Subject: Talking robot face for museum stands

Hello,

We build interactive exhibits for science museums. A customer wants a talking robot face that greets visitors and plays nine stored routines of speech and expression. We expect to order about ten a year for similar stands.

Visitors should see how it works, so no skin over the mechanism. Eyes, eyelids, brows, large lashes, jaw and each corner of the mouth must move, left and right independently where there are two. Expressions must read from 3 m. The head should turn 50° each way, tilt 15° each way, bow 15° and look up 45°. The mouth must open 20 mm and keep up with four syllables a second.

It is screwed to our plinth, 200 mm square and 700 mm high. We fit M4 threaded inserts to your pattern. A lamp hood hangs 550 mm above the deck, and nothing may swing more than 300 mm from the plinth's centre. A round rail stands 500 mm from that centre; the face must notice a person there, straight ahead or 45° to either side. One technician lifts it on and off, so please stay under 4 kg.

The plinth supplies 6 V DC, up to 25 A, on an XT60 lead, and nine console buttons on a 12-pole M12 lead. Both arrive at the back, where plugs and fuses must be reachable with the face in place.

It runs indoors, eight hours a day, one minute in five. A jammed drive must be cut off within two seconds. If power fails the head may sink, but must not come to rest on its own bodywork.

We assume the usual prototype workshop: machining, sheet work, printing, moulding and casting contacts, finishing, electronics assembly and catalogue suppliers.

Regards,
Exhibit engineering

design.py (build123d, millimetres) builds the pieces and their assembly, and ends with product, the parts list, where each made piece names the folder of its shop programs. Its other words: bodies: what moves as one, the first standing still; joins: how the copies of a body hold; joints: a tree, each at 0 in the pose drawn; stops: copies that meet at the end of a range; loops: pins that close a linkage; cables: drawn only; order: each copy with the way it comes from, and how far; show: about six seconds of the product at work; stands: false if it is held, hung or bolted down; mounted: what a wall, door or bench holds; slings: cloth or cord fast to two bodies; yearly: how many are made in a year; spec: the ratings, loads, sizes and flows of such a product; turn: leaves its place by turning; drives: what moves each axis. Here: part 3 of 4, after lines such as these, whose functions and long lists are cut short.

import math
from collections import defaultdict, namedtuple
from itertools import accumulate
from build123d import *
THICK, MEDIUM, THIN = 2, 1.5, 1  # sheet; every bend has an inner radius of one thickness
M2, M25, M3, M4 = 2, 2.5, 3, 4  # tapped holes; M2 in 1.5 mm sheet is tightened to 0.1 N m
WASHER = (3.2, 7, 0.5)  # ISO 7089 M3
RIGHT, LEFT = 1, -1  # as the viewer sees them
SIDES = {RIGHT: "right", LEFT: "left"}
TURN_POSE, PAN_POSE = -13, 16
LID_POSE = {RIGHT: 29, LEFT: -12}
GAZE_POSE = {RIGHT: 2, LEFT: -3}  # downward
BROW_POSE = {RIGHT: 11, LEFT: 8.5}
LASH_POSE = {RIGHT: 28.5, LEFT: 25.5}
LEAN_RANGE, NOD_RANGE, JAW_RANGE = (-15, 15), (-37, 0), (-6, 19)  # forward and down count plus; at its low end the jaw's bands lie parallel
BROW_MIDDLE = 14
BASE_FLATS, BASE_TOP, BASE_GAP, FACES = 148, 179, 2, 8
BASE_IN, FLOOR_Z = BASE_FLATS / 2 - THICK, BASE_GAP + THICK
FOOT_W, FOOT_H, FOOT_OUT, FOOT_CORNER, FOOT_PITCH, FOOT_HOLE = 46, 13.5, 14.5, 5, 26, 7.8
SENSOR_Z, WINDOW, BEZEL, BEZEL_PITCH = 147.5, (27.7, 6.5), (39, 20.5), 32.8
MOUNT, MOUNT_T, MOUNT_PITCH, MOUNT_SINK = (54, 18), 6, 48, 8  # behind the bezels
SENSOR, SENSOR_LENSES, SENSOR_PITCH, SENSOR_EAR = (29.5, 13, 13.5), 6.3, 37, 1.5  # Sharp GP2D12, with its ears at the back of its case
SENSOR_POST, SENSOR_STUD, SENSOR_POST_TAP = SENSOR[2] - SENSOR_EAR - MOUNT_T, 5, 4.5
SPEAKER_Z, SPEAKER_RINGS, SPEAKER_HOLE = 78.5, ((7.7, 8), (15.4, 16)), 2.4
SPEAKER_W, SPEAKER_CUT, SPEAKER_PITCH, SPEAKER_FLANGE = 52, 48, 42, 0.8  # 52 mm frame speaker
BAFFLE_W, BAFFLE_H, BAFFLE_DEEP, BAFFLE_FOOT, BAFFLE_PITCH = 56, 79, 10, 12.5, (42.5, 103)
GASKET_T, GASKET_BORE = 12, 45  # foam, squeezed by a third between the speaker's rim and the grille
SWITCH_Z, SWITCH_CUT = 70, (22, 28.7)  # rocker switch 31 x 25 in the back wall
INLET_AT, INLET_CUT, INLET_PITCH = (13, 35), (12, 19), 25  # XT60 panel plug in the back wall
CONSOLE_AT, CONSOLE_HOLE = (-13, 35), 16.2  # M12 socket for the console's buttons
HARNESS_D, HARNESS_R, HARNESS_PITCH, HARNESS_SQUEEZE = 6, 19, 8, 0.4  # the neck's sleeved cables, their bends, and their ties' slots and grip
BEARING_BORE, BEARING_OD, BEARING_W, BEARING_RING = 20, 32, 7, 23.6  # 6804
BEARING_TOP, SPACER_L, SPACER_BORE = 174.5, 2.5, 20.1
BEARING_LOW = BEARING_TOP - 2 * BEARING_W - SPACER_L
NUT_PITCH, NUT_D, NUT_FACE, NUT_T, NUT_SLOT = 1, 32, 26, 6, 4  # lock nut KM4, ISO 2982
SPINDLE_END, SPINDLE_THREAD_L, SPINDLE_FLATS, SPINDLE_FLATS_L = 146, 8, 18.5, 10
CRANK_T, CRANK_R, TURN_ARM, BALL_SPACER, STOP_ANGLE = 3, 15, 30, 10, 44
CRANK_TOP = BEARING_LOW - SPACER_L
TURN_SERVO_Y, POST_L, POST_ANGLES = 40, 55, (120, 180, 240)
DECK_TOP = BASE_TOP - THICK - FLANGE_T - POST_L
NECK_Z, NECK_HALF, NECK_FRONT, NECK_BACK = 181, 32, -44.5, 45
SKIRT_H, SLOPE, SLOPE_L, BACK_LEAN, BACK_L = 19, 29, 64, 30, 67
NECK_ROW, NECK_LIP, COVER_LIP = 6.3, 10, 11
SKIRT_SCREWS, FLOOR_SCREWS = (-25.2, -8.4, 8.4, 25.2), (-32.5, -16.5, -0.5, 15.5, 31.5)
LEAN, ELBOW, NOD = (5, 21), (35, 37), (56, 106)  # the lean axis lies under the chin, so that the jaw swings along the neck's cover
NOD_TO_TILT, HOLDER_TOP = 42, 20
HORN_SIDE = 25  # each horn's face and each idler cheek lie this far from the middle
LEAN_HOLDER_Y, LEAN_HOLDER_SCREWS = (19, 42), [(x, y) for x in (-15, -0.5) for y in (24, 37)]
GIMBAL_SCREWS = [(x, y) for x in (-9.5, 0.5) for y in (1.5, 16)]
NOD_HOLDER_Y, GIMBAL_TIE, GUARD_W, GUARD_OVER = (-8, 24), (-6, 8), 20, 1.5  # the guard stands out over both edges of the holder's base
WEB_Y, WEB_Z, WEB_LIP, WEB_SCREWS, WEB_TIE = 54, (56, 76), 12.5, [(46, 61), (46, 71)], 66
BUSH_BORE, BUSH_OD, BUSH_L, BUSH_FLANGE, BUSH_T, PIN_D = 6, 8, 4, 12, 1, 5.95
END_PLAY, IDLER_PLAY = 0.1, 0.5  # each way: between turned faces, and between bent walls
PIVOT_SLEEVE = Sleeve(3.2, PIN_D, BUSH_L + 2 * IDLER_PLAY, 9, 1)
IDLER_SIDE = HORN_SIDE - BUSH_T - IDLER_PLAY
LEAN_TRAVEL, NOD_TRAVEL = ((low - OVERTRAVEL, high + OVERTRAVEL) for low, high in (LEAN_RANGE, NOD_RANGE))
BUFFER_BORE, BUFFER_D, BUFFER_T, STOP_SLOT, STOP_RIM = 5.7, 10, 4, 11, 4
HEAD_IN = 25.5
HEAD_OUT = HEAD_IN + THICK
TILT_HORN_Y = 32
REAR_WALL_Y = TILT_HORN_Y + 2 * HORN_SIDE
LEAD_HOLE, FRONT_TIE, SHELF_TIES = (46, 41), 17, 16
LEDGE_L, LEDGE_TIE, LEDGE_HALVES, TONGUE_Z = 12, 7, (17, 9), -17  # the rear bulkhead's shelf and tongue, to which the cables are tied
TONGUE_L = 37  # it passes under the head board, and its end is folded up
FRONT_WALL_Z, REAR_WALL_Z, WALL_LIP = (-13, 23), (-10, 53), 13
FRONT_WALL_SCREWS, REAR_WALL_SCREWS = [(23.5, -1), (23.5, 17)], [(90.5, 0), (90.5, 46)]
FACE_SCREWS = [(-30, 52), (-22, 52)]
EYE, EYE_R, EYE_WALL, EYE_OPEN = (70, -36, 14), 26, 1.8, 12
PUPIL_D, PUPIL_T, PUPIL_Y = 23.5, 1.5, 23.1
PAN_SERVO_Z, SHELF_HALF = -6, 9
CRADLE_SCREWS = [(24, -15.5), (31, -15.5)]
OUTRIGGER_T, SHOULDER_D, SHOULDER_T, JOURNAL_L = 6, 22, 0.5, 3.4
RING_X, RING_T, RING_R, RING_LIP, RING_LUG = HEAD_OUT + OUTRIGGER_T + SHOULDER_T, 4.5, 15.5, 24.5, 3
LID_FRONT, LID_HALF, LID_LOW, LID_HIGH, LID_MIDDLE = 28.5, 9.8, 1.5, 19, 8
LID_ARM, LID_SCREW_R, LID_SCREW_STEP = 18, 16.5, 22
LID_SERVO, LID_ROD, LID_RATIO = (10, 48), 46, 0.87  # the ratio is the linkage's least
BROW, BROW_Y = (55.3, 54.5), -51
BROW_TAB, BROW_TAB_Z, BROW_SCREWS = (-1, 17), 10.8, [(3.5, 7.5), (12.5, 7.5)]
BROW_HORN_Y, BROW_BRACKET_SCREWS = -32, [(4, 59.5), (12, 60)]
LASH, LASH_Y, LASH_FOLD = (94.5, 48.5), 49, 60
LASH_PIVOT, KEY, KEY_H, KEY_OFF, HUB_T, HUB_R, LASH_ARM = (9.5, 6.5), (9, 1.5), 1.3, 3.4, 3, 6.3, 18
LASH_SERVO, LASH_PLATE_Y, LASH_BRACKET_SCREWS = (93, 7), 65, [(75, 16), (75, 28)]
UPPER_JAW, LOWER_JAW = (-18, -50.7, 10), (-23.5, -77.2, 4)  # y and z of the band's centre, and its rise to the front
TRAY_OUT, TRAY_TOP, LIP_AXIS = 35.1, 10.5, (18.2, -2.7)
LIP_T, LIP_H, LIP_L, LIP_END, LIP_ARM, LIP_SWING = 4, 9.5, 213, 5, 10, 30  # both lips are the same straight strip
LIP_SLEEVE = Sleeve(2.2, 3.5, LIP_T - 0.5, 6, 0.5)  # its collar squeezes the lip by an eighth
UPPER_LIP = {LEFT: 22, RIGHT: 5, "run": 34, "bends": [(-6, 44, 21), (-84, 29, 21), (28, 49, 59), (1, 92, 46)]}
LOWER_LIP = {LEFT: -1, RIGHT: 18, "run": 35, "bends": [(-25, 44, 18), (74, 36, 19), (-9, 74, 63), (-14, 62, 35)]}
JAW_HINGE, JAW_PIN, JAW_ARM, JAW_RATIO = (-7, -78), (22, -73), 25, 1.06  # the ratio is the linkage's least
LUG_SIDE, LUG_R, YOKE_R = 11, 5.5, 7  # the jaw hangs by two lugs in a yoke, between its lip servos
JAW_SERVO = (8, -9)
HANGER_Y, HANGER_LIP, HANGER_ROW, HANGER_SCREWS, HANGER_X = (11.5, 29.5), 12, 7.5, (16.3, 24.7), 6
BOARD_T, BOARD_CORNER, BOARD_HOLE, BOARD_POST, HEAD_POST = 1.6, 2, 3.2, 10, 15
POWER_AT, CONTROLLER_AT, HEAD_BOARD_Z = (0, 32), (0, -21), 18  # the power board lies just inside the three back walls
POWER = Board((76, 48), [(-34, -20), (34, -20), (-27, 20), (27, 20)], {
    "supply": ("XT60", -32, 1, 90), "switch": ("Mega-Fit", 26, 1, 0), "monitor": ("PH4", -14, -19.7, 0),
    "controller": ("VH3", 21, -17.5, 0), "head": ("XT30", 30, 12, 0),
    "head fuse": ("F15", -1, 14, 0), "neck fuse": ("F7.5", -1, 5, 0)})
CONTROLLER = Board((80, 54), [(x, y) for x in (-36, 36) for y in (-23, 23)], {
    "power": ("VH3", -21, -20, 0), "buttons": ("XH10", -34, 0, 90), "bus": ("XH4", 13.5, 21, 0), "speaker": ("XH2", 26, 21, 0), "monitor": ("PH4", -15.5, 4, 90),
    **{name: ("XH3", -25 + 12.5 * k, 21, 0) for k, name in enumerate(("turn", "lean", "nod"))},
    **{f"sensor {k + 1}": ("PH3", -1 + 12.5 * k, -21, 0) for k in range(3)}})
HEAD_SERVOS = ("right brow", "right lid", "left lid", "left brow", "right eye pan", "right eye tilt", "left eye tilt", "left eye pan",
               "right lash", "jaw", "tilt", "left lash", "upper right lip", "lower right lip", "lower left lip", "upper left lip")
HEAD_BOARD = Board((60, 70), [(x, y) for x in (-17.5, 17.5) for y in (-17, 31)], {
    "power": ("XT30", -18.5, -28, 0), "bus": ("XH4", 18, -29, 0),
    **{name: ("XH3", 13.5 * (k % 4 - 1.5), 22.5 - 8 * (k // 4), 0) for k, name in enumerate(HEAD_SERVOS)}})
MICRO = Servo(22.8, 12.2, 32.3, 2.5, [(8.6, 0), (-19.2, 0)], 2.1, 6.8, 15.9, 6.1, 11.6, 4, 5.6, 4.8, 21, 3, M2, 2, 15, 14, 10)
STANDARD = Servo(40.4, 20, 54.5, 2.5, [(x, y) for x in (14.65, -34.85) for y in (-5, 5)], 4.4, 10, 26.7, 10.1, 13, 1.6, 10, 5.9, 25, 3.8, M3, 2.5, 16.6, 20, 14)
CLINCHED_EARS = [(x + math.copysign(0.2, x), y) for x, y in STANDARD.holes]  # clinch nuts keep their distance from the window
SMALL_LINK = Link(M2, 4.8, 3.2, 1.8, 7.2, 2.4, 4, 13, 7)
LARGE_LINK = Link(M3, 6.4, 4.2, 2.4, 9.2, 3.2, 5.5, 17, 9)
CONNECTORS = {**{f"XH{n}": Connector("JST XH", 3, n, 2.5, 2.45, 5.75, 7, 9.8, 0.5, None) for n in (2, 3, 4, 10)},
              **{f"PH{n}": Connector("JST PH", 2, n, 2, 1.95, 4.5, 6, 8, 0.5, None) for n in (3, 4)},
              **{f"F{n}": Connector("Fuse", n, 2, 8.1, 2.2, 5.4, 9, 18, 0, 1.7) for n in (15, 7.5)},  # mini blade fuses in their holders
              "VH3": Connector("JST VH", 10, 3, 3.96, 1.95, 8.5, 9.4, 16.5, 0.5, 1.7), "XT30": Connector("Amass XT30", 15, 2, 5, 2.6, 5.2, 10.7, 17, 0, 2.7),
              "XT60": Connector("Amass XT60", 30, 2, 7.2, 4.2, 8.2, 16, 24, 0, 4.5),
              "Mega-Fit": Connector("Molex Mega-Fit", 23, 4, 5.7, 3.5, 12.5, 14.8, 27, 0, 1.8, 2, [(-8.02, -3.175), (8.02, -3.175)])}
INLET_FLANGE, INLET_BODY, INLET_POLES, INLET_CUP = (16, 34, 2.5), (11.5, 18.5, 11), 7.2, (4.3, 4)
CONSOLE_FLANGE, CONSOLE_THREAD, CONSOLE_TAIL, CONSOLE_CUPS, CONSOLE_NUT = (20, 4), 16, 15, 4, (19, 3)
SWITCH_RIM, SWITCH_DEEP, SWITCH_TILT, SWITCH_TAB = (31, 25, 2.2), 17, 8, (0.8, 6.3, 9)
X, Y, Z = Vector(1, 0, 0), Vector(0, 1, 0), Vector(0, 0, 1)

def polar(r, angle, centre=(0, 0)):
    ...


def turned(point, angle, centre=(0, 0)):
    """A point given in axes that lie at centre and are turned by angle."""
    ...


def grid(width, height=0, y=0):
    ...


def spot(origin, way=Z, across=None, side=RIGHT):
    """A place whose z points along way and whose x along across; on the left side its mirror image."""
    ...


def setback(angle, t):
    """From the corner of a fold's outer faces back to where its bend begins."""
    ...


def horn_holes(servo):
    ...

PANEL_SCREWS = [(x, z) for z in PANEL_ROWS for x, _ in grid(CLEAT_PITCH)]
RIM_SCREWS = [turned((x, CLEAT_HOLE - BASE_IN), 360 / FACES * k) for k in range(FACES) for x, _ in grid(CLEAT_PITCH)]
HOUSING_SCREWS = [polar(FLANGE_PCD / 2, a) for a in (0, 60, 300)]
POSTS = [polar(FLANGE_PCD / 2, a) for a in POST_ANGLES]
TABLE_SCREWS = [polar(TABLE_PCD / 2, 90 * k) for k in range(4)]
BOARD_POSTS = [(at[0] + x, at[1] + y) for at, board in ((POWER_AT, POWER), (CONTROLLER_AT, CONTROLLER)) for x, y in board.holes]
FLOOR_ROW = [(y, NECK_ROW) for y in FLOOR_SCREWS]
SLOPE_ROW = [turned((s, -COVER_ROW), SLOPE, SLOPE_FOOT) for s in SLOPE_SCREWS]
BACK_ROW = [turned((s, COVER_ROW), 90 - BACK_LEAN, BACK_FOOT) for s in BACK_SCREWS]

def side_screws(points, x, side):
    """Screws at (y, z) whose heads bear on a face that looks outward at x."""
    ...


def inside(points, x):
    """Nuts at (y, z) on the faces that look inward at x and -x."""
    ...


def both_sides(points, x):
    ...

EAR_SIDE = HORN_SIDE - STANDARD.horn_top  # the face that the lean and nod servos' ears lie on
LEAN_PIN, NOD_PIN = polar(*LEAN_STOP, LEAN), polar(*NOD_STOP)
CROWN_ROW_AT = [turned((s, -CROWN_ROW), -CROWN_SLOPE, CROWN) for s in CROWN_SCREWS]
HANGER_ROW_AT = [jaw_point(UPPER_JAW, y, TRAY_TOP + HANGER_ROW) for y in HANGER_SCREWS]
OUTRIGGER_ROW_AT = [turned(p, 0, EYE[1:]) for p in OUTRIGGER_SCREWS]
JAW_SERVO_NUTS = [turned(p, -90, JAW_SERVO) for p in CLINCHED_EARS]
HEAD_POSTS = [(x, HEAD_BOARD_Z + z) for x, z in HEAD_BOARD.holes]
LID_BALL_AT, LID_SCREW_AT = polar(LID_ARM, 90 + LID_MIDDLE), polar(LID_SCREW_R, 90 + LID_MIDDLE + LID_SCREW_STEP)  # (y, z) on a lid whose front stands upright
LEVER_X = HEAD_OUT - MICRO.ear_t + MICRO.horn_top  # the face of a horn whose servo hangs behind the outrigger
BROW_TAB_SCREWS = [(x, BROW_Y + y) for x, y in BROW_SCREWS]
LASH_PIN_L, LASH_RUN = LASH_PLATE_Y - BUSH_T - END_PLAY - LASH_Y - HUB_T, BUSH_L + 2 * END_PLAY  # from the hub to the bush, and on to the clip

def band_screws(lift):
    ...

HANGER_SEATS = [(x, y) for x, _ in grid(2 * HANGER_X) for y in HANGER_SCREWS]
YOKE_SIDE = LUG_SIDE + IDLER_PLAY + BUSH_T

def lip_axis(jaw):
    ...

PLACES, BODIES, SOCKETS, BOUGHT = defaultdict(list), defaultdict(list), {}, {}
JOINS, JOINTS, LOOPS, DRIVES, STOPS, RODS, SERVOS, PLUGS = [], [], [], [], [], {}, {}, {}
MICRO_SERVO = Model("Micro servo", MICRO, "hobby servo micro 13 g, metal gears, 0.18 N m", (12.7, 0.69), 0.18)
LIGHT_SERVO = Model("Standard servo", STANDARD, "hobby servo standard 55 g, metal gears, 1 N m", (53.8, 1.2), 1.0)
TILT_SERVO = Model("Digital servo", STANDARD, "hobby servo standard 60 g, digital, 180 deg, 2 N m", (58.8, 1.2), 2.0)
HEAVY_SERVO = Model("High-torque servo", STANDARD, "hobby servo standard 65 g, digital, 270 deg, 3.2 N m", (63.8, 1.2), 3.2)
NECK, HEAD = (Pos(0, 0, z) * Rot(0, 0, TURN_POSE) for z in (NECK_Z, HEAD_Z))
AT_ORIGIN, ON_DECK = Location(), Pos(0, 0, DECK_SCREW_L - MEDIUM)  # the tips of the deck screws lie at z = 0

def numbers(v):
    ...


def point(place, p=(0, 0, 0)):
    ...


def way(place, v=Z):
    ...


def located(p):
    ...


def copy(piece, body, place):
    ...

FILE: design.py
class Bench:
    """A run of assembly steps: the whole robot, or a group that is built aside."""

    def __init__(self, name=None):
        self.name, self.steps = name, []

    def step(self, copies, come=Z, travel=40, path=None):
        self.steps.append({"put": copies, **({"path": [numbers(move) for move in path]} if path else {"from": numbers(come), "travel": travel})})

    def put(self, piece, body, *places, come=None, travel=40, path=None):
        """Each copy comes along its own z unless another way is given."""
        copies, by_way = [copy(piece, body, place) for place in places], defaultdict(list)
        for name, place in zip(copies, places):
            by_way[tuple(numbers(come or way(place)))].append(name)
        for direction, names in by_way.items():
            self.step(names, direction, travel, path)
        return copies

    def screws(self, d, length, body, frame, places, sunk=False, lock="thread lock"):
        name = f"{'Countersunk screw' if sunk else 'Screw'} M{d:g}x{length} with {lock}"
        BOUGHT[name] = {"bought": f"{'ISO10642' if sunk else 'ISO7045' if d == M2 else 'ISO7380'} M{d:g}x{length}", "finish": "stainless steel"}
        return self.put(name, body, *[frame * place for place in places], travel=length + 2)

    def add(self, group, come=Z, travel=40, path=None):
        self.steps.append({"group": group.name, "steps": group.steps})
        self.step(["@" + group.name], come, travel, path)

    def clinched(self, piece, body, place, frame, nuts, opening=None, **way_in):
        """A sheet piece that gets its self-clinching nuts before it is fitted; opening is the open side of a channel."""
        bench = Bench(f"{piece.lower()} {len(PLACES[piece]) + 1}") if self.steps else self
        sheet = bench.put(piece, body, place)[0]
        for nut in (frame * nut for nut in nuts):
            path = [way(nut) * 3, way(frame, opening) * 40] if opening else None
            JOINS.append([bench.put("Clinch nut M3", body, nut, path=path)[0], sheet, "press"])
        if bench is not self:
            self.add(bench, **way_in)
        return sheet

    def tie(self, body, sheet, place, piece="Cable tie"):
        JOINS.append([copy(piece, body, place), sheet, "tie"])
        self.steps.append({"put": JOINS[-1][:1], "in_place": "tied"})

    def servo(self, name, model, place, bodies, horn, arm, ear_screw, hanging=False, centre_screw=True):
        """A servo with its ear screws and its horn, whose first hole points along arm. A hanging one lies with the
        top of its ears on the wall. Gives the place of the horn's face."""
        frame, (fixed, moving), inward = model.frame, bodies, Z if hanging else -Z
        turned_place = spot(place.position, way(place), arm)
        SERVOS[name] = place, model, [copy(f"{model.title} case", fixed, place), copy(f"{model.title} output", moving, turned_place)]
        self.step(SERVOS[name][2], way(place, -inward), frame.down + 2)
        if model is LIGHT_SERVO:  # these two lie on aluminium sheet, which has clinch nuts
            self.put("Washer M3", fixed, *[place * Pos(*p, frame.ear_t) for p in CLINCHED_EARS], travel=frame.up)
            self.screws(M3, ear_screw, fixed, place, [Pos(*p, frame.ear_t + WASHER[2]) for p in CLINCHED_EARS])
        else:
            self.screws(M2 if frame is MICRO else M4, ear_screw, fixed, place, [spot((*p, 0 if hanging else frame.ear_t), -inward, X) for p in frame.holes])
        self.put(horn, moving, turned_place, travel=14 if hanging else 6)
        face = turned_place * Pos(0, 0, frame.horn_top)
        if centre_screw:
            self.screws(frame.screw, 4 if frame is MICRO else 5, moving, face, [AT_ORIGIN])
        return face

    def horn_screws(self, frame, body, face, t):
        self.screws(frame.screw, 4 if frame is MICRO else 5, body, face, [Pos(*p, t) for p in horn_holes(frame)])

    def bush(self, body, wall, place):
        """The place lies on the wall's face, and points away from it."""
        JOINS.append([self.put("Flanged bush", body, place, travel=6)[0], wall, "press"])

    def sleeve(self, piece, size, d, screw, body, place):
        self.put(piece, body, place, travel=size.length + 2)
        self.screws(d, screw, body, place, [Pos(0, 0, size.length + size.t)])

    def stop_pin(self, body, place):
        pin = Bench(f"{body} stop pin")
        sleeve = pin.put("Pivot sleeve", body, place)[0]
        JOINS.append([pin.put("Stop buffer", body, place * Pos(0, 0, PIVOT_SLEEVE.length - BUFFER_T), come=way(place, -Z), travel=8)[0], sleeve, "press"])
        self.add(pin, way(place), 8)
        self.screws(M3, 8, body, place, [Pos(0, 0, PIVOT_SLEEVE.length + PIVOT_SLEEVE.t)])
        return JOINS[-1][0]

    def pushrod(self, name, link, crank, horn):
        """A rod with a ball link and a jam nut at each end. crank and horn: the body and the seat of each ball."""
        size, body, rod = f"M{link.thread}", f"{name} rod", Bench(f"{name} pushrod")
        centres = [point(seat, (0, 0, link.stand)) for _, seat in (crank, horn)]
        along = (centres[1] - centres[0]).normalized()
        length = round((centres[1] - centres[0]).length - 2 * link.bare)
        RODS[f"Threaded rod {size}x{length}"] = link.thread, length
        rod.put(f"Threaded rod {size}x{length}", body, spot((centres[0] + centres[1]) / 2 + along * length / 2, along))
        for (owner, seat), centre, inward in zip((crank, horn), centres, (along, -along)):
            upright = way(seat) - inward * way(seat).dot(inward)
            rod.put(f"Nut {size}", body, spot(centre + inward * link.reach, inward, inward.cross(upright)), come=-inward, travel=link.reach)
            rod.step([copy(f"Ball link {size} eye", body, spot(centre, upright, inward)), copy(f"Ball link {size} ball", owner, seat)], -inward, link.reach)
        self.add(rod, way(horn[1]), 8)
        JOINTS.append({"name": body, "type": "ball", "on": crank[0], "moves": body, "at": located(centres[0]), "axis": numbers(way(crank[1]))})
        LOOPS.append({"type": "ball", "between": [body, horn[0]], "at": located(centres[1]), "axis": numbers(way(horn[1]))})

    def ball_screw(self, link, body, seat, length=None):
        self.screws(link.thread, length or (8 if link is SMALL_LINK else 10), body, seat, [Pos(0, 0, link.stand + link.top)])

    def board(self, piece, board, body, place, path=None):
        """A board with its sockets, screwed to its posts."""
        fitted = Bench(piece.lower())
        laminate = fitted.put(piece, body, place)[0]
        for name, (kind, x, y, angle) in board.sockets.items():
            seat = place * Pos(x, y, BOARD_T) * Rot(0, 0, angle)
            JOINS.append([fitted.put(f"Socket {kind}", body, seat, travel=5)[0], laminate, "solder"])
            SOCKETS[piece, name] = kind, JOINS[-1][0], seat
            PLUGS[piece, name] = seat * Pos(0, 0, CONNECTORS[kind].plug_high)
        self.add(fitted, way(place), 20, path)
        self.screws(M3, 5, body, place, [Pos(*p, BOARD_T) for p in board.holes])

    def plug_in(self, piece, names, body, path=None):
        for kind, socket, seat in (SOCKETS[piece, name] for name in names):
            JOINS.append([self.put(f"Plug {kind}", body, seat, travel=10, path=path)[0], socket, "press"])


def hinge(name, on, moves, at, axis, limits=None):
    JOINTS.append({"name": name, "type": "hinge", "on": on, "moves": moves, "at": located(at), "axis": numbers(axis), **({"range": list(limits)} if limits else {})})


def axis(name, on, moves, at, direction, limits, speed, ratio=1.0):
    """A joint that the servo of the same name drives; a third of the stall torque is for steady use."""
    hinge(name, on, moves, at, direction, limits)
    _, model, parts = SERVOS[name]
    DRIVES.append({"joint": name, "by": parts, "rated": round(model.stall * ratio / 3, 3), "peak": round(model.stall * ratio, 3), "speed": speed})


def about(pose, swing):
    return -swing - pose, swing - pose


def meet(centre, r, other, length, near):
    """The angle, closest to near, at which an arm r about centre lies at that length from the other point."""
    apart, toward = math.dist(centre, other), math.degrees(math.atan2(other[1] - centre[1], other[0] - centre[0]))
    spread = math.degrees(math.acos((r * r + apart * apart - length * length) / (2 * r * apart)))
    return min(toward - spread, toward + spread, key=lambda a: abs((a - near + 180) % 360 - 180))


def upright(x, t, side, at=(0, 0), angle=0):
    """The place of a flat piece, drawn in (y, z), that lies from x to x + t on the right, or opposite on the left."""
    return spot((x if side == RIGHT else -x - t, *at), X, (0, *polar(1, angle)))


robot = Bench()

# ---------------------------------------------------------------- floor and walls
FACE = [Rot(0, 0, 360 / FACES * k) for k in range(FACES)]
WALL = [face * spot((0, -BASE_IN, 0), -Y, X) for face in FACE]

floor = Bench("floor")
floor.put("Floor plate", "base", Pos(0, 0, BASE_GAP))
floor.put("Cleat", "base", *[face * Pos(0, -BASE_IN, FLOOR_Z) for face in FACE])
floor.screws(M3, 5, "base", AT_ORIGIN, [spot((*p, BASE_GAP), -Z) for p in RIM_SCREWS])
floor.put("Standoff M3x10", "base", *[Pos(*p, FLOOR_Z) for p in BOARD_POSTS])
floor.screws(M3, 5, "base", AT_ORIGIN, [spot((*p, BASE_GAP), -Z) for p in BOARD_POSTS])
floor.board("Power board", POWER, "base", Pos(*POWER_AT, FLOOR_Z + BOARD_POST))
floor.board("Controller board", CONTROLLER, "base", Pos(*CONTROLLER_AT, FLOOR_Z + BOARD_POST))
floor.plug_in("Power board", ["controller", "monitor", "head fuse", "neck fuse"], "base")
floor.plug_in("Controller board", ["power", "monitor"], "base")
robot.add(floor)

SENSOR_FACES, SPEAKER_FACE, SWITCH_FACE = (7, 0, 1), 0, 4
SERVICE_FACES = (SWITCH_FACE, 3, 5)  # they go on last, and come off for plugs, fuses and new routines; their screws can be used again
SPEAKER_AT = WALL[SPEAKER_FACE] * Pos(0, SPEAKER_Z, -BAFFLE_DEEP)
SWITCH_AT = WALL[SWITCH_FACE] * Pos(0, SWITCH_Z, THICK) * Rot(0, 0, 90)
SUPPLY_INLET, CONSOLE_SOCKET = (WALL[SWITCH_FACE] * Pos(*at, THICK) for at in (INLET_AT, CONSOLE_AT))

def stand_wall(k):
    """A wall with all that it carries, its foot and its two lower screws."""
    wall, panel = WALL[k], Bench(f"wall {k + 1}")
    title = "Speaker panel" if k == SPEAKER_FACE else "Sensor panel" if k in SENSOR_FACES else "Switch panel" if k == SWITCH_FACE else "Plain panel"
    sheet = panel.put(title, "base", wall)[0]
    if k in SENSOR_FACES:
        window = wall * Pos(0, SENSOR_Z)
        panel.put("Sensor mount", "base", window * Pos(0, 0, -MOUNT_T), come=way(wall, -Z))
        panel.screws(M2, 6, "base", window, [Pos(*p, THICK) for p in grid(MOUNT_PITCH)])
        panel.put("Sensor standoff", "base", *[window * spot((*p, -MOUNT_T), -Z, X) for p in grid(SENSOR_PITCH)], travel=SENSOR_STUD + 2)
        panel.put("Distance sensor", "base", window, come=way(wall, -Z))
        panel.screws(M3, 5, "base", window, [spot((*p, -SENSOR[2]), -Z) for p in grid(SENSOR_PITCH)], lock="nylon patch")  # thread lock would crack the sensor and the bezel
        panel.put("Sensor bezel", "base", window * Pos(0, 0, THICK))
        panel.screws(M25, 4, "base", window, [Pos(*p, 2 * THICK) for p in grid(BEZEL_PITCH)], lock="nylon patch")
    if k == SPEAKER_FACE:
        JOINS.append([panel.put("Speaker gasket", "base", wall * Pos(0, SPEAKER_Z, -GASKET_T), come=way(wall, -Z))[0], sheet, "glue"])
        speaker = Bench("speaker")
        behind = [(*p, -MEDIUM) for p in grid(SPEAKER_PITCH, SPEAKER_PITCH)] + [(*p, BAFFLE_DEEP - MEDIUM) for p in grid(*BAFFLE_PITCH)]
        speaker.clinched("Speaker bracket", "base", SPEAKER_AT, SPEAKER_AT, [spot(p, -Z) for p in behind])
        speaker.step([copy(part, "base", SPEAKER_AT) for part in ("Speaker frame", "Speaker magnet", "Speaker cone", "Speaker tags")], way(wall))
        speaker.screws(M3, 4, "base", SPEAKER_AT, [Pos(*p, SPEAKER_FLANGE) for p in grid(SPEAKER_PITCH, SPEAKER_PITCH)])
        panel.add(speaker, way(wall, -Z))
        panel.screws(M3, 5, "base", wall, [Pos(x, SPEAKER_Z + z, THICK) for x, z in grid(*BAFFLE_PITCH)])
    if k == SWITCH_FACE:
        pivot = SWITCH_AT * Pos(0, 0, SWITCH_RIM[2] / 2)
        panel.step([copy("Switch housing", "base", SWITCH_AT), copy("Switch rocker", "rocker", SWITCH_AT)], way(wall))
        JOINS.append(["Switch housing-1", sheet, "snap"])
        hinge("switch", "base", "rocker", pivot.position, way(pivot, Y), (0, 2 * SWITCH_TILT))
        JOINTS[-1]["holds_by"] = ["Switch housing-1", "Switch rocker-1"]
        panel.put("Supply inlet", "base", SUPPLY_INLET)
        panel.screws(M25, 5, "base", SUPPLY_INLET, [Pos(*p, INLET_FLANGE[2]) for p in grid(0, INLET_PITCH)], lock="nylon patch")
        panel.put("Console socket", "base", CONSOLE_SOCKET)
        panel.put("Console socket nut", "base", CONSOLE_SOCKET * Pos(0, 0, -THICK - CONSOLE_NUT[1]), come=way(wall, -Z))
    if len(panel.steps) > 1:
        robot.add(panel, way(wall), 50)
    else:
        robot.steps += panel.steps
    if k % 2:
        robot.put("Foot", "base", FACE[k] * Pos(0, -BASE_FLATS / 2, 0), come=way(wall))
    wall_screws(k, PANEL_SCREWS[:2], MEDIUM * (k % 2))


def wall_screws(k, points, foot=0):
    robot.screws(M3, 8 if foot else 5, "base", WALL[k], [Pos(*p, THICK + foot) for p in points], lock="nylon patch" if k in SERVICE_FACES else "thread lock")


FIXED_FACES = [k for k in range(FACES) if k not in SERVICE_FACES]
for k in FIXED_FACES:
    stand_wall(k)
robot.plug_in("Controller board", ["sensor 1", "sensor 2", "sensor 3"], "base", [Z * 14, Y * 24, Z * BASE_TOP])
robot.plug_in("Controller board", ["speaker"], "base", [Z * BASE_TOP])

# ---------------------------------------------------------------- top plate with the turn drive
UNDER_TOP, TURNED = BASE_TOP - THICK, Rot(0, 0, TURN_POSE)
top = Bench("turn unit")
top.put("Bearing housing", "base", Pos(0, 0, UNDER_TOP))
for z, come in ((BEARING_TOP - BEARING_W, Z), (BEARING_LOW, -Z)):
    rings = [copy("Bearing outer ring", "base", Pos(0, 0, z)), copy("Bearing inner ring", "neck", Pos(0, 0, z))]
    top.step(rings, come, 15)
    JOINS += [[rings[0], "Bearing housing-1", "press"], [rings[1], "Spindle-1", "press"]]
    if come == Z:
        top.put("Bearing spacer", "neck", Pos(0, 0, z - SPACER_L), come=-Z)
top.put("Spindle", "neck", NECK)
top.put("Bearing spacer", "neck", Pos(0, 0, CRANK_TOP), come=-Z)
top.put("Turn crank", "neck", Pos(0, 0, CRANK_TOP - CRANK_T) * TURNED, come=-Z)
top.put("Lock nut with thread lock", "neck", Pos(0, 0, CRANK_TOP - CRANK_T - NUT_T), come=-Z)
top.put("Top plate", "base", Pos(0, 0, UNDER_TOP))
top.screws(M3, 6, "base", AT_ORIGIN, [Pos(*p, BASE_TOP) for p in HOUSING_SCREWS], sunk=True)
top.put("Standoff M3x55", "base", *[Pos(*p, DECK_TOP) for p in POSTS], come=-Z)
top.screws(M3, 12, "base", AT_ORIGIN, [Pos(*p, BASE_TOP) for p in POSTS], sunk=True)
top.put("Cleat", "base", *[face * Pos(0, -BASE_IN, UNDER_TOP) * Rot(0, 180, 0) for face in FACE])
top.screws(M3, 5, "base", AT_ORIGIN, [Pos(*p, BASE_TOP) for p in RIM_SCREWS])

deck = Bench("servo deck")
deck.clinched("Servo deck", "base", Pos(0, 0, DECK_TOP - THICK), Pos(0, TURN_SERVO_Y, DECK_TOP - THICK), [spot((*p, 0), -Z) for p in CLINCHED_EARS])
deck.put("Grommet", "base", Pos(0, 0, DECK_TOP), travel=8)
horn = deck.servo("turn", LIGHT_SERVO, Pos(0, TURN_SERVO_Y, DECK_TOP), ("base", "turn horn"), "Standard arm horn", way(TURNED, X), 8)
crank_seat, horn_seat_at = TURNED * spot((TURN_ARM, 0, CRANK_TOP - CRANK_T - BALL_SPACER), -Z, X), horn * Pos(TURN_ARM, 0)
axis("turn", "base", "neck", NECK.position, Z, about(TURN_POSE, 60), 120)
hinge("turn horn", "base", "turn horn", horn.position, Z)
deck.pushrod("turn", LARGE_LINK, ("neck", crank_seat), ("turn horn", horn_seat_at))
deck.ball_screw(LARGE_LINK, "turn horn", horn_seat_at)
top.add(deck, -Z, 60)
top.screws(M3, 6, "base", AT_ORIGIN, [spot((*p, DECK_TOP - THICK), -Z) for p in POSTS])
top.put("Spacer M3x10", "neck", crank_seat * Pos(0, 0, -BALL_SPACER), come=way(TURNED, X), travel=15)
top.ball_screw(LARGE_LINK, "neck", crank_seat, 20)
robot.add(top, Z, 95)
for k in FIXED_FACES:
    wall_screws(k, PANEL_SCREWS[2:])

# ---------------------------------------------------------------- neck
GIMBAL, GUARD_Z = NECK * Pos(0, *NOD), HOLDER_TOP - THICK - THIN
NECK_X, NECK_Y = way(NECK, X), way(NECK, Y)
robot.put("Neck floor", "neck", NECK)
robot.screws(M3, 6, "neck", NECK, [Pos(*p, THICK) for p in TABLE_SCREWS])
robot.put("Lean servo holder", "neck", NECK)
robot.screws(M3, 4, "neck", NECK, [Pos(*p, 2 * THICK) for p in LEAN_HOLDER_SCREWS])
horn = robot.servo("lean", HEAVY_SERVO, NECK * spot((EAR_SIDE, *LEAN), X, -Y), ("neck", "link"), "Standard disc horn", NECK_Y, 6)
axis("lean", "neck", "link", point(NECK, (0, *LEAN)), NECK_X, LEAN_RANGE, 100)
robot.put("Driven cheek", "link", NECK * upright(HORN_SIDE, THICK, RIGHT), path=[NECK_X * 2.5, Z * 60])
robot.horn_screws(STANDARD, "link", horn, THICK)
web = robot.clinched("Link web", "link", NECK, NECK, inside(WEB_SCREWS, HORN_SIDE - THICK), -Y, come=NECK_Y)
robot.screws(M3, 6, "link", NECK, side_screws(WEB_SCREWS, HORN_SIDE + THICK, RIGHT))

gimbal = Bench("gimbal")
gimbal.put("Nod servo holder", "gimbal", GIMBAL)
gimbal.put("Tilt servo holder", "gimbal", GIMBAL * Pos(0, 0, NOD_TO_TILT))
gimbal.screws(M3, 4, "gimbal", GIMBAL, [Pos(*p, HOLDER_TOP + THICK) for p in GIMBAL_SCREWS])
JOINS.append([gimbal.put("Cable guard", "gimbal", GIMBAL * Pos(*GIMBAL_TIE, GUARD_Z), come=-Z)[0], "Nod servo holder-1", "glue"])
gimbal.tie("gimbal", "Tilt servo holder-1", GIMBAL * spot((*GIMBAL_TIE, GUARD_Z), Y, X), "Gimbal cable tie")
horn = gimbal.servo("nod", HEAVY_SERVO, GIMBAL * spot((EAR_SIDE, 0, 0), X, -Y), ("gimbal", "link"), "Standard disc horn", NECK_Y, 6)
tilt_horn = gimbal.servo("tilt", TILT_SERVO, HEAD * spot((0, TILT_HORN_Y + STANDARD.horn_top, 0), -Y, -Z), ("gimbal", "head"), "Standard disc horn", NECK_X, 6)
axis("nod", "link", "gimbal", GIMBAL.position, NECK_X, NOD_RANGE, 105)
axis("tilt", "gimbal", "head", point(HEAD, (0, NOD[0], 0)), NECK_Y, (-20, 20), 145)
robot.add(gimbal, -NECK_X, 60)
robot.horn_screws(STANDARD, "link", horn, THICK)

cheek = Bench("idler cheek")
cheek.put("Idler cheek", "link", NECK * upright(HORN_SIDE, THICK, LEFT))
for at in (LEAN, NOD):
    cheek.bush("link", "Idler cheek-1", NECK * spot((-HORN_SIDE, *at), X))
robot.add(cheek, path=[-NECK_X * 1.5, Z * 160])
robot.screws(M3, 6, "link", NECK, side_screws(WEB_SCREWS, HORN_SIDE + THICK, LEFT))
for at, body in ((LEAN, "neck"), (NOD, "gimbal")):
    robot.sleeve("Pivot sleeve", PIVOT_SLEEVE, M3, 8, body, NECK * spot((-IDLER_SIDE, *at), -X))
for name, at, body, ends in (("lean", LEAN_PIN, "neck", LEAN_TRAVEL), ("nod", turned(NOD_PIN, 0, NOD), "gimbal", NOD_TRAVEL)):
    buffer = robot.stop_pin(body, NECK * spot((-IDLER_SIDE, *at), -X))
    STOPS += [{"joint": name, "at": end, "between": [buffer, "Idler cheek-1"]} for end in ends]
robot.tie("link", web, NECK * spot((0, WEB_Y - THICK, WEB_TIE), Z, -X), "Harness cable tie")

robot.clinched("Neck front", "neck", NECK, NECK, inside(SLOPE_ROW, NECK_HALF - MEDIUM), (0, *polar(1, SLOPE - 90)), come=-NECK_Y)
robot.screws(M3, 4, "neck", NECK, [spot((x, NECK_FRONT, NECK_ROW), -Y) for x in SKIRT_SCREWS])
for side in SIDES:
    robot.put("Neck side", "neck", NECK * upright(NECK_HALF, MEDIUM, side), come=side * NECK_X)
    robot.screws(M3, 4, "neck", NECK, side_screws(FLOOR_ROW, NECK_HALF + MEDIUM, side))
    robot.screws(M3, 5, "neck", NECK, side_screws(SLOPE_ROW, NECK_HALF + MEDIUM, side))
robot.clinched("Neck back", "neck", NECK, NECK, inside(BACK_ROW, NECK_HALF - MEDIUM), (0, *polar(1, 180 - BACK_LEAN)), come=NECK_Y)
robot.screws(M3, 5, "neck", NECK, both_sides(BACK_ROW, NECK_HALF + MEDIUM))

# ---------------------------------------------------------------- head frame
robot.clinched("Front bulkhead", "head", HEAD, HEAD, inside(FRONT_WALL_SCREWS, HEAD_IN - THICK), -Y, come=-NECK_Y)
robot.horn_screws(STANDARD, "head", tilt_horn, THICK)
bulkhead = Bench("rear bulkhead")
bulkhead.clinched("Rear bulkhead", "head", HEAD, HEAD, inside(REAR_WALL_SCREWS, HEAD_IN - THICK), Y)
bulkhead.bush("head", "Rear bulkhead-1", HEAD * spot((0, REAR_WALL_Y, 0), -Y))
bulkhead.put("Standoff M3x15", "head", *[HEAD * spot((x, REAR_WALL_Y + THICK, z), Y, Z) for x, z in HEAD_POSTS], travel=8)
bulkhead.screws(M3, 6, "head", HEAD, [spot((x, REAR_WALL_Y, z), -Y) for x, z in HEAD_POSTS])
robot.add(bulkhead, NECK_Y)
robot.sleeve("Pivot sleeve", PIVOT_SLEEVE, M3, 8, "gimbal", HEAD * spot((0, REAR_WALL_Y - BUSH_T - IDLER_PLAY, 0), Y))

for side, hand in SIDES.items():
    cheek, nuts = Bench(f"{hand} side of the head"), LASH_BRACKET_SCREWS + OUTRIGGER_ROW_AT + JAW_SERVO_NUTS * (side == RIGHT)
    cheek.clinched("Head side plate", "head", HEAD * upright(HEAD_IN, THICK, side), HEAD, [spot((HEAD_IN, *p), -X, Y, side) for p in nuts])
    cheek.put("Grommet", "head", HEAD * spot((HEAD_OUT, *LEAD_HOLE), X, Y, side), travel=8)
    robot.add(cheek, side * NECK_X, 60)
    robot.screws(M3, 6, "head", HEAD, side_screws(FRONT_WALL_SCREWS + REAR_WALL_SCREWS, HEAD_OUT, side))
for piece, row, come in (("Face plate", FACE_SCREWS, -NECK_Y), ("Crown", CROWN_ROW_AT, Z)):
    robot.clinched(piece, "head", HEAD, HEAD, inside(row, HEAD_IN - THIN), Y if row is FACE_SCREWS else -Z, come=come)
    robot.screws(M3, 5, "head", HEAD, both_sides(row, HEAD_OUT))
jaw_horn = robot.servo("jaw", LIGHT_SERVO, HEAD * spot((HEAD_OUT, *JAW_SERVO), X, -Z), ("head", "jaw horn"), "Standard short horn", NECK_Y, 8)

# ---------------------------------------------------------------- lashes, lids, eyes and brows
for side, hand in SIDES.items():
    out, title = side * NECK_X, hand.capitalize()
    facing = lambda x, y, z, angle=0: HEAD * spot((x, y, z), -Y, (polar(1, angle)[0], 0, polar(1, angle)[1]), side)

    lid, opened = f"{hand} lid", LID_MIDDLE + LID_POSE[side]  # its servo goes on first, as the lash blade covers the rear ear's screw
    arm = polar(1, meet(LID_SERVO, LID_ARM, polar(LID_ARM, 90 - LID_POSE[side], EYE[1:]), LID_ROD, -90))
    lid_horn = robot.servo(lid, MICRO_SERVO, HEAD * spot((HEAD_OUT, *LID_SERVO), X, -Y, side), ("head", f"{lid} horn"), "Micro long horn", way(HEAD, (0, *arm)), 5)

    lash, pose = f"{hand} lash", LASH_POSE[side]
    bracket = robot.put(f"{title} lash bracket", "head", HEAD, come=out)[0]
    robot.screws(M3, 6, "head", HEAD, side_screws(LASH_BRACKET_SCREWS, HEAD_OUT + THICK, side))
    robot.bush("head", bracket, facing(LASH[0], LASH_PLATE_Y, LASH[1]))
    horn = robot.servo(lash, MICRO_SERVO, facing(LASH_SERVO[0], LASH_PLATE_Y, LASH_SERVO[1], -90), ("head", f"{lash} horn"), "Micro long horn", way(facing(0, 0, 0, pose), -X), 5)
    hub = facing(LASH[0], LASH_Y, LASH[1], pose)
    pin = hub * spot((0, 0, -HUB_T), -Z, X)
    shaft = robot.put("Lash pin", lash, pin, come=-NECK_Y, travel=10)[0]
    JOINS.append([robot.put("Retaining clip", lash, pin * Pos(0, 0, LASH_PIN_L + LASH_RUN), come=way(pin, Y), travel=10)[0], shaft, "snap"])
    robot.put("Lash hub", lash, hub)
    robot.put(f"{title} lash blade", lash, hub * Rot(0, 0, 90 - 90 * side) * Pos(-side * LASH_PIVOT[0], setback(LASH_FOLD, THIN) - LASH_PIVOT[1]))
    robot.screws(M25, 8, lash, hub, [Pos(0, 0, THIN)])
    axis(lash, "head", lash, hub.position, -side * NECK_Y, (-20, 20), 200)
    hinge(f"{lash} horn", "head", f"{lash} horn", horn.position, -side * NECK_Y)
    ends = (lash, hub * Pos(-LASH_ARM, 0)), (f"{lash} horn", horn * Pos(LASH_ARM, 0))
    robot.pushrod(lash, SMALL_LINK, *ends)
    for end in ends:
        robot.ball_screw(SMALL_LINK, *end)

    cradle, ball, eye_at = f"{hand} cradle", f"{hand} eye", HEAD * Pos(side * EYE[0], *EYE[1:])
    drive = Bench(f"{ball} drive")  # it comes off the head by two screws, from outside
    outrigger = drive.put(f"{title} eye outrigger", "head", HEAD * spot((HEAD_OUT, *EYE[1:]), X, side * Y, side))[0]
    tilt_face = drive.servo(f"{ball} tilt", MICRO_SERVO, HEAD * spot((HEAD_OUT - MICRO.ear_t, *EYE[1:]), X, -Z, side), ("head", cradle), "Micro disc horn",
                            way(HEAD, (0, *polar(1, 90 + GAZE_POSE[side]))), 6, True)
    robot.add(drive, out)
    robot.screws(M3, 10, "head", HEAD, side_screws(OUTRIGGER_ROW_AT, HEAD_OUT + OUTRIGGER_T, side))
    on_leg = lambda p: HEAD * spot((RING_X + RING_T + THIN, *turned(p, -opened, EYE[1:])), X, Y, side)
    hood, seat = Bench(f"{hand} hood"), HEAD * spot((RING_X, *EYE[1:]), X, (0, *polar(1, 90 - LID_POSE[side])), side)
    ring = hood.put("Lid ring", lid, seat)[0]
    rings = [copy("Lid bearing outer ring", lid, seat), copy("Lid bearing inner ring", "head", seat)]
    hood.step(rings, -out, 8)
    JOINS += [[rings[0], ring, "press"], [rings[1], outrigger, "glue"]]
    hood.put(f"{title} lid", lid, eye_at * Rot(-opened, 0, 0), come=out)
    hood.screws(M2, 5, lid, AT_ORIGIN, [on_leg(LID_SCREW_AT)])
    robot.add(hood, out, 20)
    axis(lid, "head", lid, eye_at.position, -NECK_X, about(LID_POSE[side], 35), 300, LID_RATIO)
    hinge(f"{lid} horn", "head", f"{lid} horn", lid_horn.position, NECK_X)
    ends = (lid, on_leg(LID_BALL_AT)), (f"{lid} horn", lid_horn * Pos(LID_ARM, 0))
    robot.pushrod(lid, SMALL_LINK, *ends)
    for end, length in zip(ends, (10, 8)):
        robot.ball_screw(SMALL_LINK, *end, length)

    tilted = eye_at * Rot(GAZE_POSE[side], 0, 0)
    gaze = tilted * Rot(0, 0, PAN_POSE)
    robot.put("Eye lever", cradle, HEAD * upright(LEVER_X, THICK, side, EYE[1:], GAZE_POSE[side]), path=[out * 7, -Z * 40])
    robot.horn_screws(MICRO, cradle, tilt_face, THICK)
    eye = Bench(ball)
    eye.put(f"{title} eye cradle", cradle, tilted)
    pan = tilted * spot((0, 0, PAN_SERVO_Z), -Z, -Y)
    horn = eye.servo(f"{ball} pan", MICRO_SERVO, pan, (cradle, ball), "Micro disc horn", way(gaze, X), 4, True)
    globe = eye.put("Eyeball", ball, gaze, path=[way(gaze, -Z) * 2.2, way(gaze, -Y) * 45])[0]
    eye.horn_screws(MICRO, ball, horn, THICK)
    JOINS.append([eye.put("Pupil", ball, gaze * spot((0, PUPIL_T - PUPIL_Y, 0), -Y))[0], globe, "glue"])
    robot.add(eye, -Z, 50)
    robot.screws(M2, 4, cradle, HEAD, side_screws([turned(p, GAZE_POSE[side], EYE[1:]) for p in CRADLE_SCREWS], LEVER_X + THICK + MEDIUM, side))
    axis(f"{ball} tilt", "head", cradle, eye_at.position, NECK_X, about(GAZE_POSE[side], 25), 200)
    axis(f"{ball} pan", cradle, ball, eye_at.position, way(tilted), about(PAN_POSE, 30), 400)

    name = f"{hand} brow"
    brow, raised = Bench(name), HEAD * Pos(side * BROW[0], 0, BROW[1]) * Rot(0, -side * BROW_POSE[side], 0)
    brow.put(f"{title} brow bracket", "head", HEAD)
    horn = brow.servo(name, MICRO_SERVO, facing(BROW[0], BROW_HORN_Y + MICRO.horn_top, BROW[1]), ("head", name), "Micro disc horn", way(raised, X), 4)
    brow.put(f"{title} brow arm", name, raised, come=-NECK_Y)
    brow.horn_screws(MICRO, name, horn, MEDIUM)
    brow.put(f"{title} brow", name, raised)
    brow.screws(M2, 3, name, raised, [spot((*p, BROW_TAB_Z - MEDIUM), -Z, X, side) for p in BROW_TAB_SCREWS])
    robot.add(brow, Z, 40)
    robot.screws(M2, 4, "head", HEAD, side_screws(BROW_BRACKET_SCREWS, HEAD_OUT + MEDIUM, side))
    axis(name, "head", name, horn.position, -side * NECK_Y, about(BROW_POSE[side] - BROW_MIDDLE, 25), 200)

# ---------------------------------------------------------------- mouth and head board
SLINGS, axes_of_lips, mouth = [], [], Bench("mouth")
UPPER_TRAY, LOWER_TRAY = (HEAD * Pos(0, *jaw[:2]) * Rot(-jaw[2], 0, 0) * Rot(0, turn, 0) for jaw, turn in ((UPPER_JAW, 0), (LOWER_JAW, 180)))
mouth.put("Upper jaw tray", "head", UPPER_TRAY)
nuts = [Pos(*p, TRAY_TOP + MEDIUM) for p in HANGER_SEATS] + inside([(y, TRAY_TOP + HANGER_ROW) for y in HANGER_SCREWS], HEAD_IN - MEDIUM)
mouth.clinched("Jaw hanger", "head", UPPER_TRAY, UPPER_TRAY, nuts, Z, come=way(UPPER_TRAY))
yoke = Bench("yoke")
yoke.put("Jaw yoke", "head", UPPER_TRAY)
for place in inside([JAW_HINGE], YOKE_SIDE):
    yoke.bush("head", "Jaw yoke-1", HEAD * place)
mouth.add(yoke, way(UPPER_TRAY, -Z))
mouth.screws(M3, 8, "head", UPPER_TRAY, [spot((*p, TRAY_TOP - 2 * THICK), -Z) for p in HANGER_SEATS])
mouth.clinched("Lower jaw tray", "jaw", LOWER_TRAY, HEAD, inside([JAW_HINGE], LUG_SIDE - THICK) + inside([JAW_PIN], TRAY_OUT - THICK)[:1], Y, come=-Z)
for place in both_sides([JAW_HINGE], LUG_SIDE):  # the driver reaches through the windows of the lip servos
    mouth.sleeve("Pivot sleeve", PIVOT_SLEEVE, M3, 10, "jaw", HEAD * place)
for level, jaw, lip, tray, body in (("upper", UPPER_JAW, UPPER_LIP, UPPER_TRAY, "head"), ("lower", LOWER_JAW, LOWER_LIP, LOWER_TRAY, "jaw")):
    faces = {}
    for side, hand in SIDES.items():
        name, pose = f"{level} {hand} lip", lip[side]
        place = HEAD * spot((TRAY_OUT, *lip_axis(jaw)), X, (0, *polar(1, -jaw[2])), side)
        faces[name] = mouth.servo(name, MICRO_SERVO, place, (body, name), "Micro short horn", way(HEAD, (0, *polar(1, 180 - pose))), 5, centre_screw=False)
        axes_of_lips.append((name, body, name, faces[name].position, -NECK_X, about(pose - jaw[2], LIP_SWING), 300))
    mouth.put("Jaw band", body, tray, come=way(tray, -Y))
    mouth.screws(M2, 3, body, tray, band_screws(THIN))
    SLINGS.append([mouth.put(f"{level.capitalize()} lip", body, HEAD, come=way(tray, -Y), travel=30)[0], *faces])
    for name, face in faces.items():
        mouth.sleeve("Lip sleeve", LIP_SLEEVE, M2, 8, name, face)
        mouth.sleeve("Lip sleeve", LIP_SLEEVE, M2, 6, name, face * Pos(LIP_ARM, 0))
robot.add(mouth, path=[way(UPPER_TRAY, -Y) * 26, -Z * 12, -NECK_Y * 100])
robot.screws(M3, 5, "head", HEAD, both_sides(HANGER_ROW_AT, HEAD_OUT))
axis("jaw", "head", "jaw", point(HEAD, (0, *JAW_HINGE)), NECK_X, JAW_RANGE, 300, JAW_RATIO)
hinge("jaw horn", "head", "jaw horn", jaw_horn.position, NECK_X)
crank_seat, horn_seat_at = HEAD * spot((TRAY_OUT, *JAW_PIN), X, Y), jaw_horn * Pos(JAW_ARM, 0)  # the ball sits right on the wall, so as not to twist it
robot.pushrod("jaw", LARGE_LINK, ("jaw", crank_seat), ("jaw horn", horn_seat_at))
robot.ball_screw(LARGE_LINK, "jaw horn", horn_seat_at)
robot.ball_screw(LARGE_LINK, "jaw", crank_seat)
for lip_joint in axes_of_lips:
    axis(*lip_joint)

HEAD_BOARD_AT = HEAD * spot((0, REAR_WALL_Y + THICK + HEAD_POST, HEAD_BOARD_Z), Y, -X)
TIE_Y, SHELF_Z, TONGUE_TIE = REAR_WALL_Y + 2 * THICK + LEDGE_TIE, REAR_WALL_Z[1] + 2 * THICK, (REAR_WALL_Y + 4 * THICK + TONGUE_L, TONGUE_Z + LEDGE_TIE)
robot.board("Head board", HEAD_BOARD, "head", HEAD_BOARD_AT, [NECK_Y * 3, Z * 90])
robot.plug_in("Head board", HEAD_BOARD.sockets, "head")
robot.tie("head", "Front bulkhead-1", HEAD * spot((0, TILT_HORN_Y - THICK, FRONT_TIE), Z, -X))
robot.tie("head", "Rear bulkhead-1", HEAD * spot((0, *TONGUE_TIE), Z, X), "Harness cable tie")
for x, _ in grid(SHELF_TIES):
    robot.tie("head", "Rear bulkhead-1", HEAD * spot((x, TIE_Y, SHELF_Z), -Y, X))

# ---------------------------------------------------------------- the base is plugged up through its open back, shut and screwed down
# Each plug goes in through the opening of one back wall, before that wall is fitted; the switch panel's own three go in beside it
PLUGGED_THROUGH = {SWITCH_FACE: {"Controller board": ["turn", "lean", "nod", "bus"], "Power board": ["head"]},
                   5: {"Controller board": ["buttons"], "Power board": ["supply"]}, 3: {"Power board": ["switch"]}}
for k in SERVICE_FACES:
    for piece, names in PLUGGED_THROUGH[k].items():
        for name in names:
            plug = PLUGS[piece, name].position
            robot.plug_in(piece, [name], "base", [Z * 25, (point(WALL[k], (0, plug.Z, 0)) - plug).normalized() * 120])
    stand_wall(k)
    wall_screws(k, PANEL_SCREWS[2:])
DECK_SCREWS = []
for k, end in ((1, 1), (3, -1), (5, 1), (7, -1)):
    DECK_SCREWS += robot.put("Deck screw", "base", FACE[k] * Pos(end * FOOT_PITCH / 2, -BASE_FLATS / 2 - FOOT_HOLE, MEDIUM), path=[Z * 12, way(WALL[k]) * 120])


CABLES = []
LEAD, WIRE, MAIN = 1.3, 2.4, 3  # servo and signal leads; silicone power cores of AWG 16 and AWG 14


def rounded(d, corners):
    """corners: (body, point) from end to end; each is rounded to at least five diameters where there is room. Gives (body, point, heading) along the way."""
    points, through = [p for _, p in corners], []
    runs = [b - a for a, b in zip(points, points[1:])]
    need = [0] + [5 * d * math.tan(math.radians(a.get_angle(b)) / 2) + 1 for a, b in zip(runs, runs[1:])] + [0]
    room = [run.length / (a + b) for run, a, b in zip(runs, need, need[1:])]
    lengths = [0] + [n * min(1.5, before, after) for n, before, after in zip(need[1:], room, room[1:])] + [0]
    for k, run in enumerate(runs):
        heading, gap = run.normalized(), run.length - lengths[k] - lengths[k + 1]
        stops = [(k, points[k] + heading * lengths[k]), (k + 1, points[k + 1] - heading * lengths[k + 1])]
        if gap < 2:
            stops = [stops[k == len(runs) - 1]] if k in (0, len(runs) - 1) else [(k, (stops[0][1] + stops[1][1]) / 2)]
        through += [(corners[n][0], p, heading) for n, p in stops]
    return through


def lay(d, finish, through):
    CABLES.append({"d": d, "finish": finish, "through": [[body, located(p), numbers(heading)] for body, p, heading in through]})


def cable(d, finish, corners):
    lay(d, finish, rounded(d, corners))


def on(body, frame, *points, side=RIGHT):
    return [(body, point(frame, (side * x, y, z))) for x, y, z in points]


def from_servo(name, body, end, out=7):
    """A lead leaves the foot of its servo's case, at the output's end (1) or at the other (-1)."""
    place, model, _ = SERVOS[name]
    x, z = model.frame.near - model.frame.length * (end < 0), 2.5 - model.frame.down
    return on(body, place, (x, 0, z), (x + end * out, 0, z))


def into(board, socket, body, out, x=0):
    return on(body, PLUGS[board, socket], (x, 0, out), (x, 0, 0))

def to_head_board(name):
    """Each lead has its own lane in one of the two bundles on the rear bulkhead's shelf, and drops from there to its socket."""
    row, column = divmod(HEAD_SERVOS.index(name), 4)
    plug, out = (HEAD.inverse() * PLUGS["Head board", name]).position, 8 + 2 * row
    x, z = math.copysign(SHELF_TIES / 2 + 1.7 * (row - 1.5), plug.X), SHELF_Z + (2.5 if column in (0, 3) else 1)
    return on("head", HEAD, (x, 62, z), (x, TIE_Y + 10, z), (plug.X + row - 1.5, plug.Y + out, z - 3)) + into("Head board", name, "head", out)


def up_the_bulkhead(x, side):
    """A lip servo's lead: in front of the harness's bow and beside it, then through the tie on the front bulkhead."""
    return on("head", HEAD, (x + 17, 19, -36), (x + 15, TILT_HORN_Y - 6, -14), (x, TILT_HORN_Y - 4.8, 6), (x, TILT_HORN_Y - 4.8, 40), (x + 3, 44, 49), side=side)


BLACK_LEAD, RED_LEAD = "black rubber", "#b3261e plastic"
for side, hand in SIDES.items():
    head = lambda *points: on("head", HEAD, *points, side=side)
    routes = {
        f"{hand} lid": from_servo(f"{hand} lid", "head", -1, 10),
        f"{hand} eye tilt": from_servo(f"{hand} eye tilt", "head", -1) + head((8, 28, 37.7), (8, 44, 48)),
        f"{hand} eye pan": from_servo(f"{hand} eye pan", f"{hand} cradle", -1, 14) + head((66, 18, 14), (56, 38, 24), (40, 43, 41), (14, 43, 41)),
        f"{hand} brow": from_servo(f"{hand} brow", "head", 1) + head((68, 14, 52), (52, 42, 49), (37, 46, 45), (12, 46, 45)),
        f"upper {hand} lip": from_servo(f"upper {hand} lip", "head", 1, 13) + up_the_bulkhead(3, side),
        f"lower {hand} lip": from_servo(f"lower {hand} lip", "jaw", 1, 12) + head((18, 21, -66)) + up_the_bulkhead(1, side),
    }
    if side == RIGHT:
        routes["jaw"] = from_servo("jaw", "head", -1, 22) + head((2, 44, 52))
    else:
        routes["tilt"] = from_servo("tilt", "gimbal", -1, 10) + head((0, 58, 45), (3, 48, 51), (6, 53, SHELF_Z + 1))
    for name, route in routes.items():
        cable(LEAD, BLACK_LEAD, route + to_head_board(name))
    lash_side = LASH_SERVO[0] + MICRO.width / 2
    cable(2.6, BLACK_LEAD, head((lash_side, 74, 3), (112, 74, 4), (119, 74, 21), (114, 74, 41), (70, 78, 41), (46, 102, 28), (44, 127, 24.5)) + into("Head board", f"{hand} lash", "head", 16.6))


# The harness: the head's two power cores, the bus and the leads of nod and lean, in one self-closing braided sleeve from the head to below the servo deck.
# It is tied to the head's tongue, under the gimbal and to the link's web, and has a free loop at each joint.
def touching(centre, y, up):
    """The centre, at that y, of the harness's bend that runs on the other way from the bend about centre."""
    return y, centre[1] + up * math.sqrt(4 * HARNESS_R ** 2 - (y - centre[0]) ** 2)


def toward(a, b):
    return math.degrees(math.atan2(b[1] - a[1], b[0] - a[0])) % 360


def harness_bend(body, centre, turn, *angles):
    """(body, point, heading) in y and z of the neck, on a bend that the harness runs round with rising (1) or falling angles (-1)."""
    return [(body, polar(HARNESS_R, a, centre), polar(turn, a + 90)) for a in angles]


def in_lane(start, end, *stations):
    """The places of the stations, which step sideways in one smooth sweep from x = start to x = end."""
    along = list(accumulate((math.dist(a[1], b[1]) for a, b in zip(stations, stations[1:])), initial=0))
    half, rate = (end - start) / 2, math.pi / along[-1]
    return [(body, NECK * spot((start + half * (1 - math.cos(rate * s)), *at), (half * rate * math.sin(rate * s), *heading), X)) for (body, at, heading), s in zip(stations, along)]


LANE_X, LANE_Z, LANE_WEB, FALLING = GIMBAL_TIE[0], NOD[1] + GUARD_Z - HARNESS_D / 2, WEB_Y - THICK - HARNESS_D / 2, (0, -1)
DIP, NOD_BOW, LEAN_BOW, LANE_SPINDLE = (83, LANE_Z - HARNESS_R), (43, LANE_Z - HARNESS_R), (5.7, 19.5), 3
TILT_LOOP, ONTO_WEB = touching(DIP, TONGUE_TIE[0] + HARNESS_D / 2 - HARNESS_R, 1), touching(NOD_BOW, LANE_WEB - HARNESS_R, -1)
OFF_WEB, INTO_SPINDLE = (LANE_WEB - HARNESS_R, LEAN_BOW[1] + 2 * HARNESS_R), touching(LEAN_BOW, LANE_SPINDLE - HARNESS_R, -1)
SLEEVE_TOP = [("head", HEAD * spot((0, TILT_LOOP[0] + HARNESS_R, TONGUE_Z + LEDGE_L + 2), -Z, X))]
TILT_RUN = SLEEVE_TOP + in_lane(0, LANE_X, *harness_bend("head", TILT_LOOP, -1, 0, -45), *harness_bend("gimbal", TILT_LOOP, -1, -100), *harness_bend("gimbal", DIP, 1, toward(DIP, TILT_LOOP), 90))
NOD_RUN = in_lane(LANE_X, 0, *harness_bend("gimbal", NOD_BOW, 1, 90, 135, 185), *harness_bend("link", ONTO_WEB, -1, toward(ONTO_WEB, NOD_BOW), 35, 0))
LEAN_RUN = in_lane(0, 0, *harness_bend("link", OFF_WEB, -1, 0), *harness_bend("neck", OFF_WEB, -1, -90), *harness_bend("neck", LEAN_BOW, 1, 90, 120, 160))
TURN_RUN = in_lane(0, 0, *harness_bend("neck", LEAN_BOW, 1, 200, toward(LEAN_BOW, INTO_SPINDLE)), *harness_bend("neck", INTO_SPINDLE, -1, 30, 0),
                   ("neck", (LANE_SPINDLE, SPINDLE_END - NECK_Z), FALLING), *[("base", (0, DECK_TOP - NECK_Z - drop), FALLING) for drop in (0, 8)])
HARNESS = TILT_RUN + NOD_RUN + LEAN_RUN + TURN_RUN


def in_harness(d, finish, lane, before, after, stretch=HARNESS):
    """A lead that comes by the corners before, keeps its lane along that stretch of the sleeve and goes on by the corners after."""
    inside_sleeve = [(body, point(place, lane), way(place)) for body, place in stretch]
    (top, start, down), (bottom, end, out) = inside_sleeve[0], inside_sleeve[-1]
    lay(d, finish, rounded(d, before + [(top, start - down * 6 * d), (top, start)]) + inside_sleeve[1:-1] + rounded(d, [(bottom, end), (bottom, end + out * 6 * d)] + after))


base = lambda *points: on("base", AT_ORIGIN, *points)
lay(HARNESS_D, "black plastic", [(body, place.position, way(place)) for body, place in HARNESS])
for end, finish in ((1, RED_LEAD), (-1, BLACK_LEAD)):
    pole = end * CONNECTORS["XT30"].pitch / 2
    in_harness(WIRE, finish, (-end * WIRE / 2, 0), on("head", PLUGS["Head board", "power"], (pole, 0, 0), (pole, 0, 13 + 2 * end), (pole - 7, 26, 13 + 3 * end)),
               base((34, 16 - 3 * end, 95 - 2 * end)) + into("Power board", "head", "base", 44, pole))
in_harness(LEAD, BLACK_LEAD, (0, 1.6), on("head", PLUGS["Head board", "bus"], (0, 0, 0), (0, 0, 18), (0, 15, 18)), into("Controller board", "bus", "base", 50))
in_harness(LEAD, BLACK_LEAD, (0.7, -1.9), from_servo("nod", "gimbal", 1, 10), into("Controller board", "nod", "base", 50), HARNESS[len(TILT_RUN) + 2:])
in_harness(LEAD, BLACK_LEAD, (-0.7, -1.9), from_servo("lean", "neck", 1, 9), into("Controller board", "lean", "base", 50), TURN_RUN)
cable(LEAD, BLACK_LEAD, from_servo("turn", "base", 1) + base((17, 14, 88), (-25, 6, 74)) + into("Controller board", "turn", "base", 26))
for k, face in enumerate(SENSOR_FACES):
    plug, x = (0, SENSOR_Z - SENSOR[1] / 2 - 5.5, -(SENSOR_LENSES + SENSOR[2]) / 2), PLUGS["Controller board", f"sensor {k + 1}"].position.X
    cable(LEAD, BLACK_LEAD, on("base", WALL[face], plug, (0, plug[1] - 7, plug[2]), (0, plug[1] - 16, -22), (0, 108, -30)) + base((x - 5, -20, 100), (x, -22, 56))
          + into("Controller board", f"sensor {k + 1}", "base", 24))
for k, finish in enumerate((RED_LEAD, BLACK_LEAD, RED_LEAD)):
    pole = (k - 1) * CONNECTORS["VH3"].pitch
    cable(WIRE, finish, into("Power board", "controller", "base", 12, pole)[::-1] + base((6.5 + 0.8 * pole, 0, 44), (-10 + pole, -20, 44)) + into("Controller board", "power", "base", 12, pole))
cable(LEAD, BLACK_LEAD, into("Power board", "monitor", "base", 14)[::-1] + base((-19, -2, 38)) + into("Controller board", "monitor", "base", 14))
cable(4, "grey rubber", on("base", CONSOLE_SOCKET, (0, 0, -CONSOLE_TAIL - CONSOLE_CUPS), (0, 0, -54)) + base((-40, 15, 44)) + into("Controller board", "buttons", "base", 22))
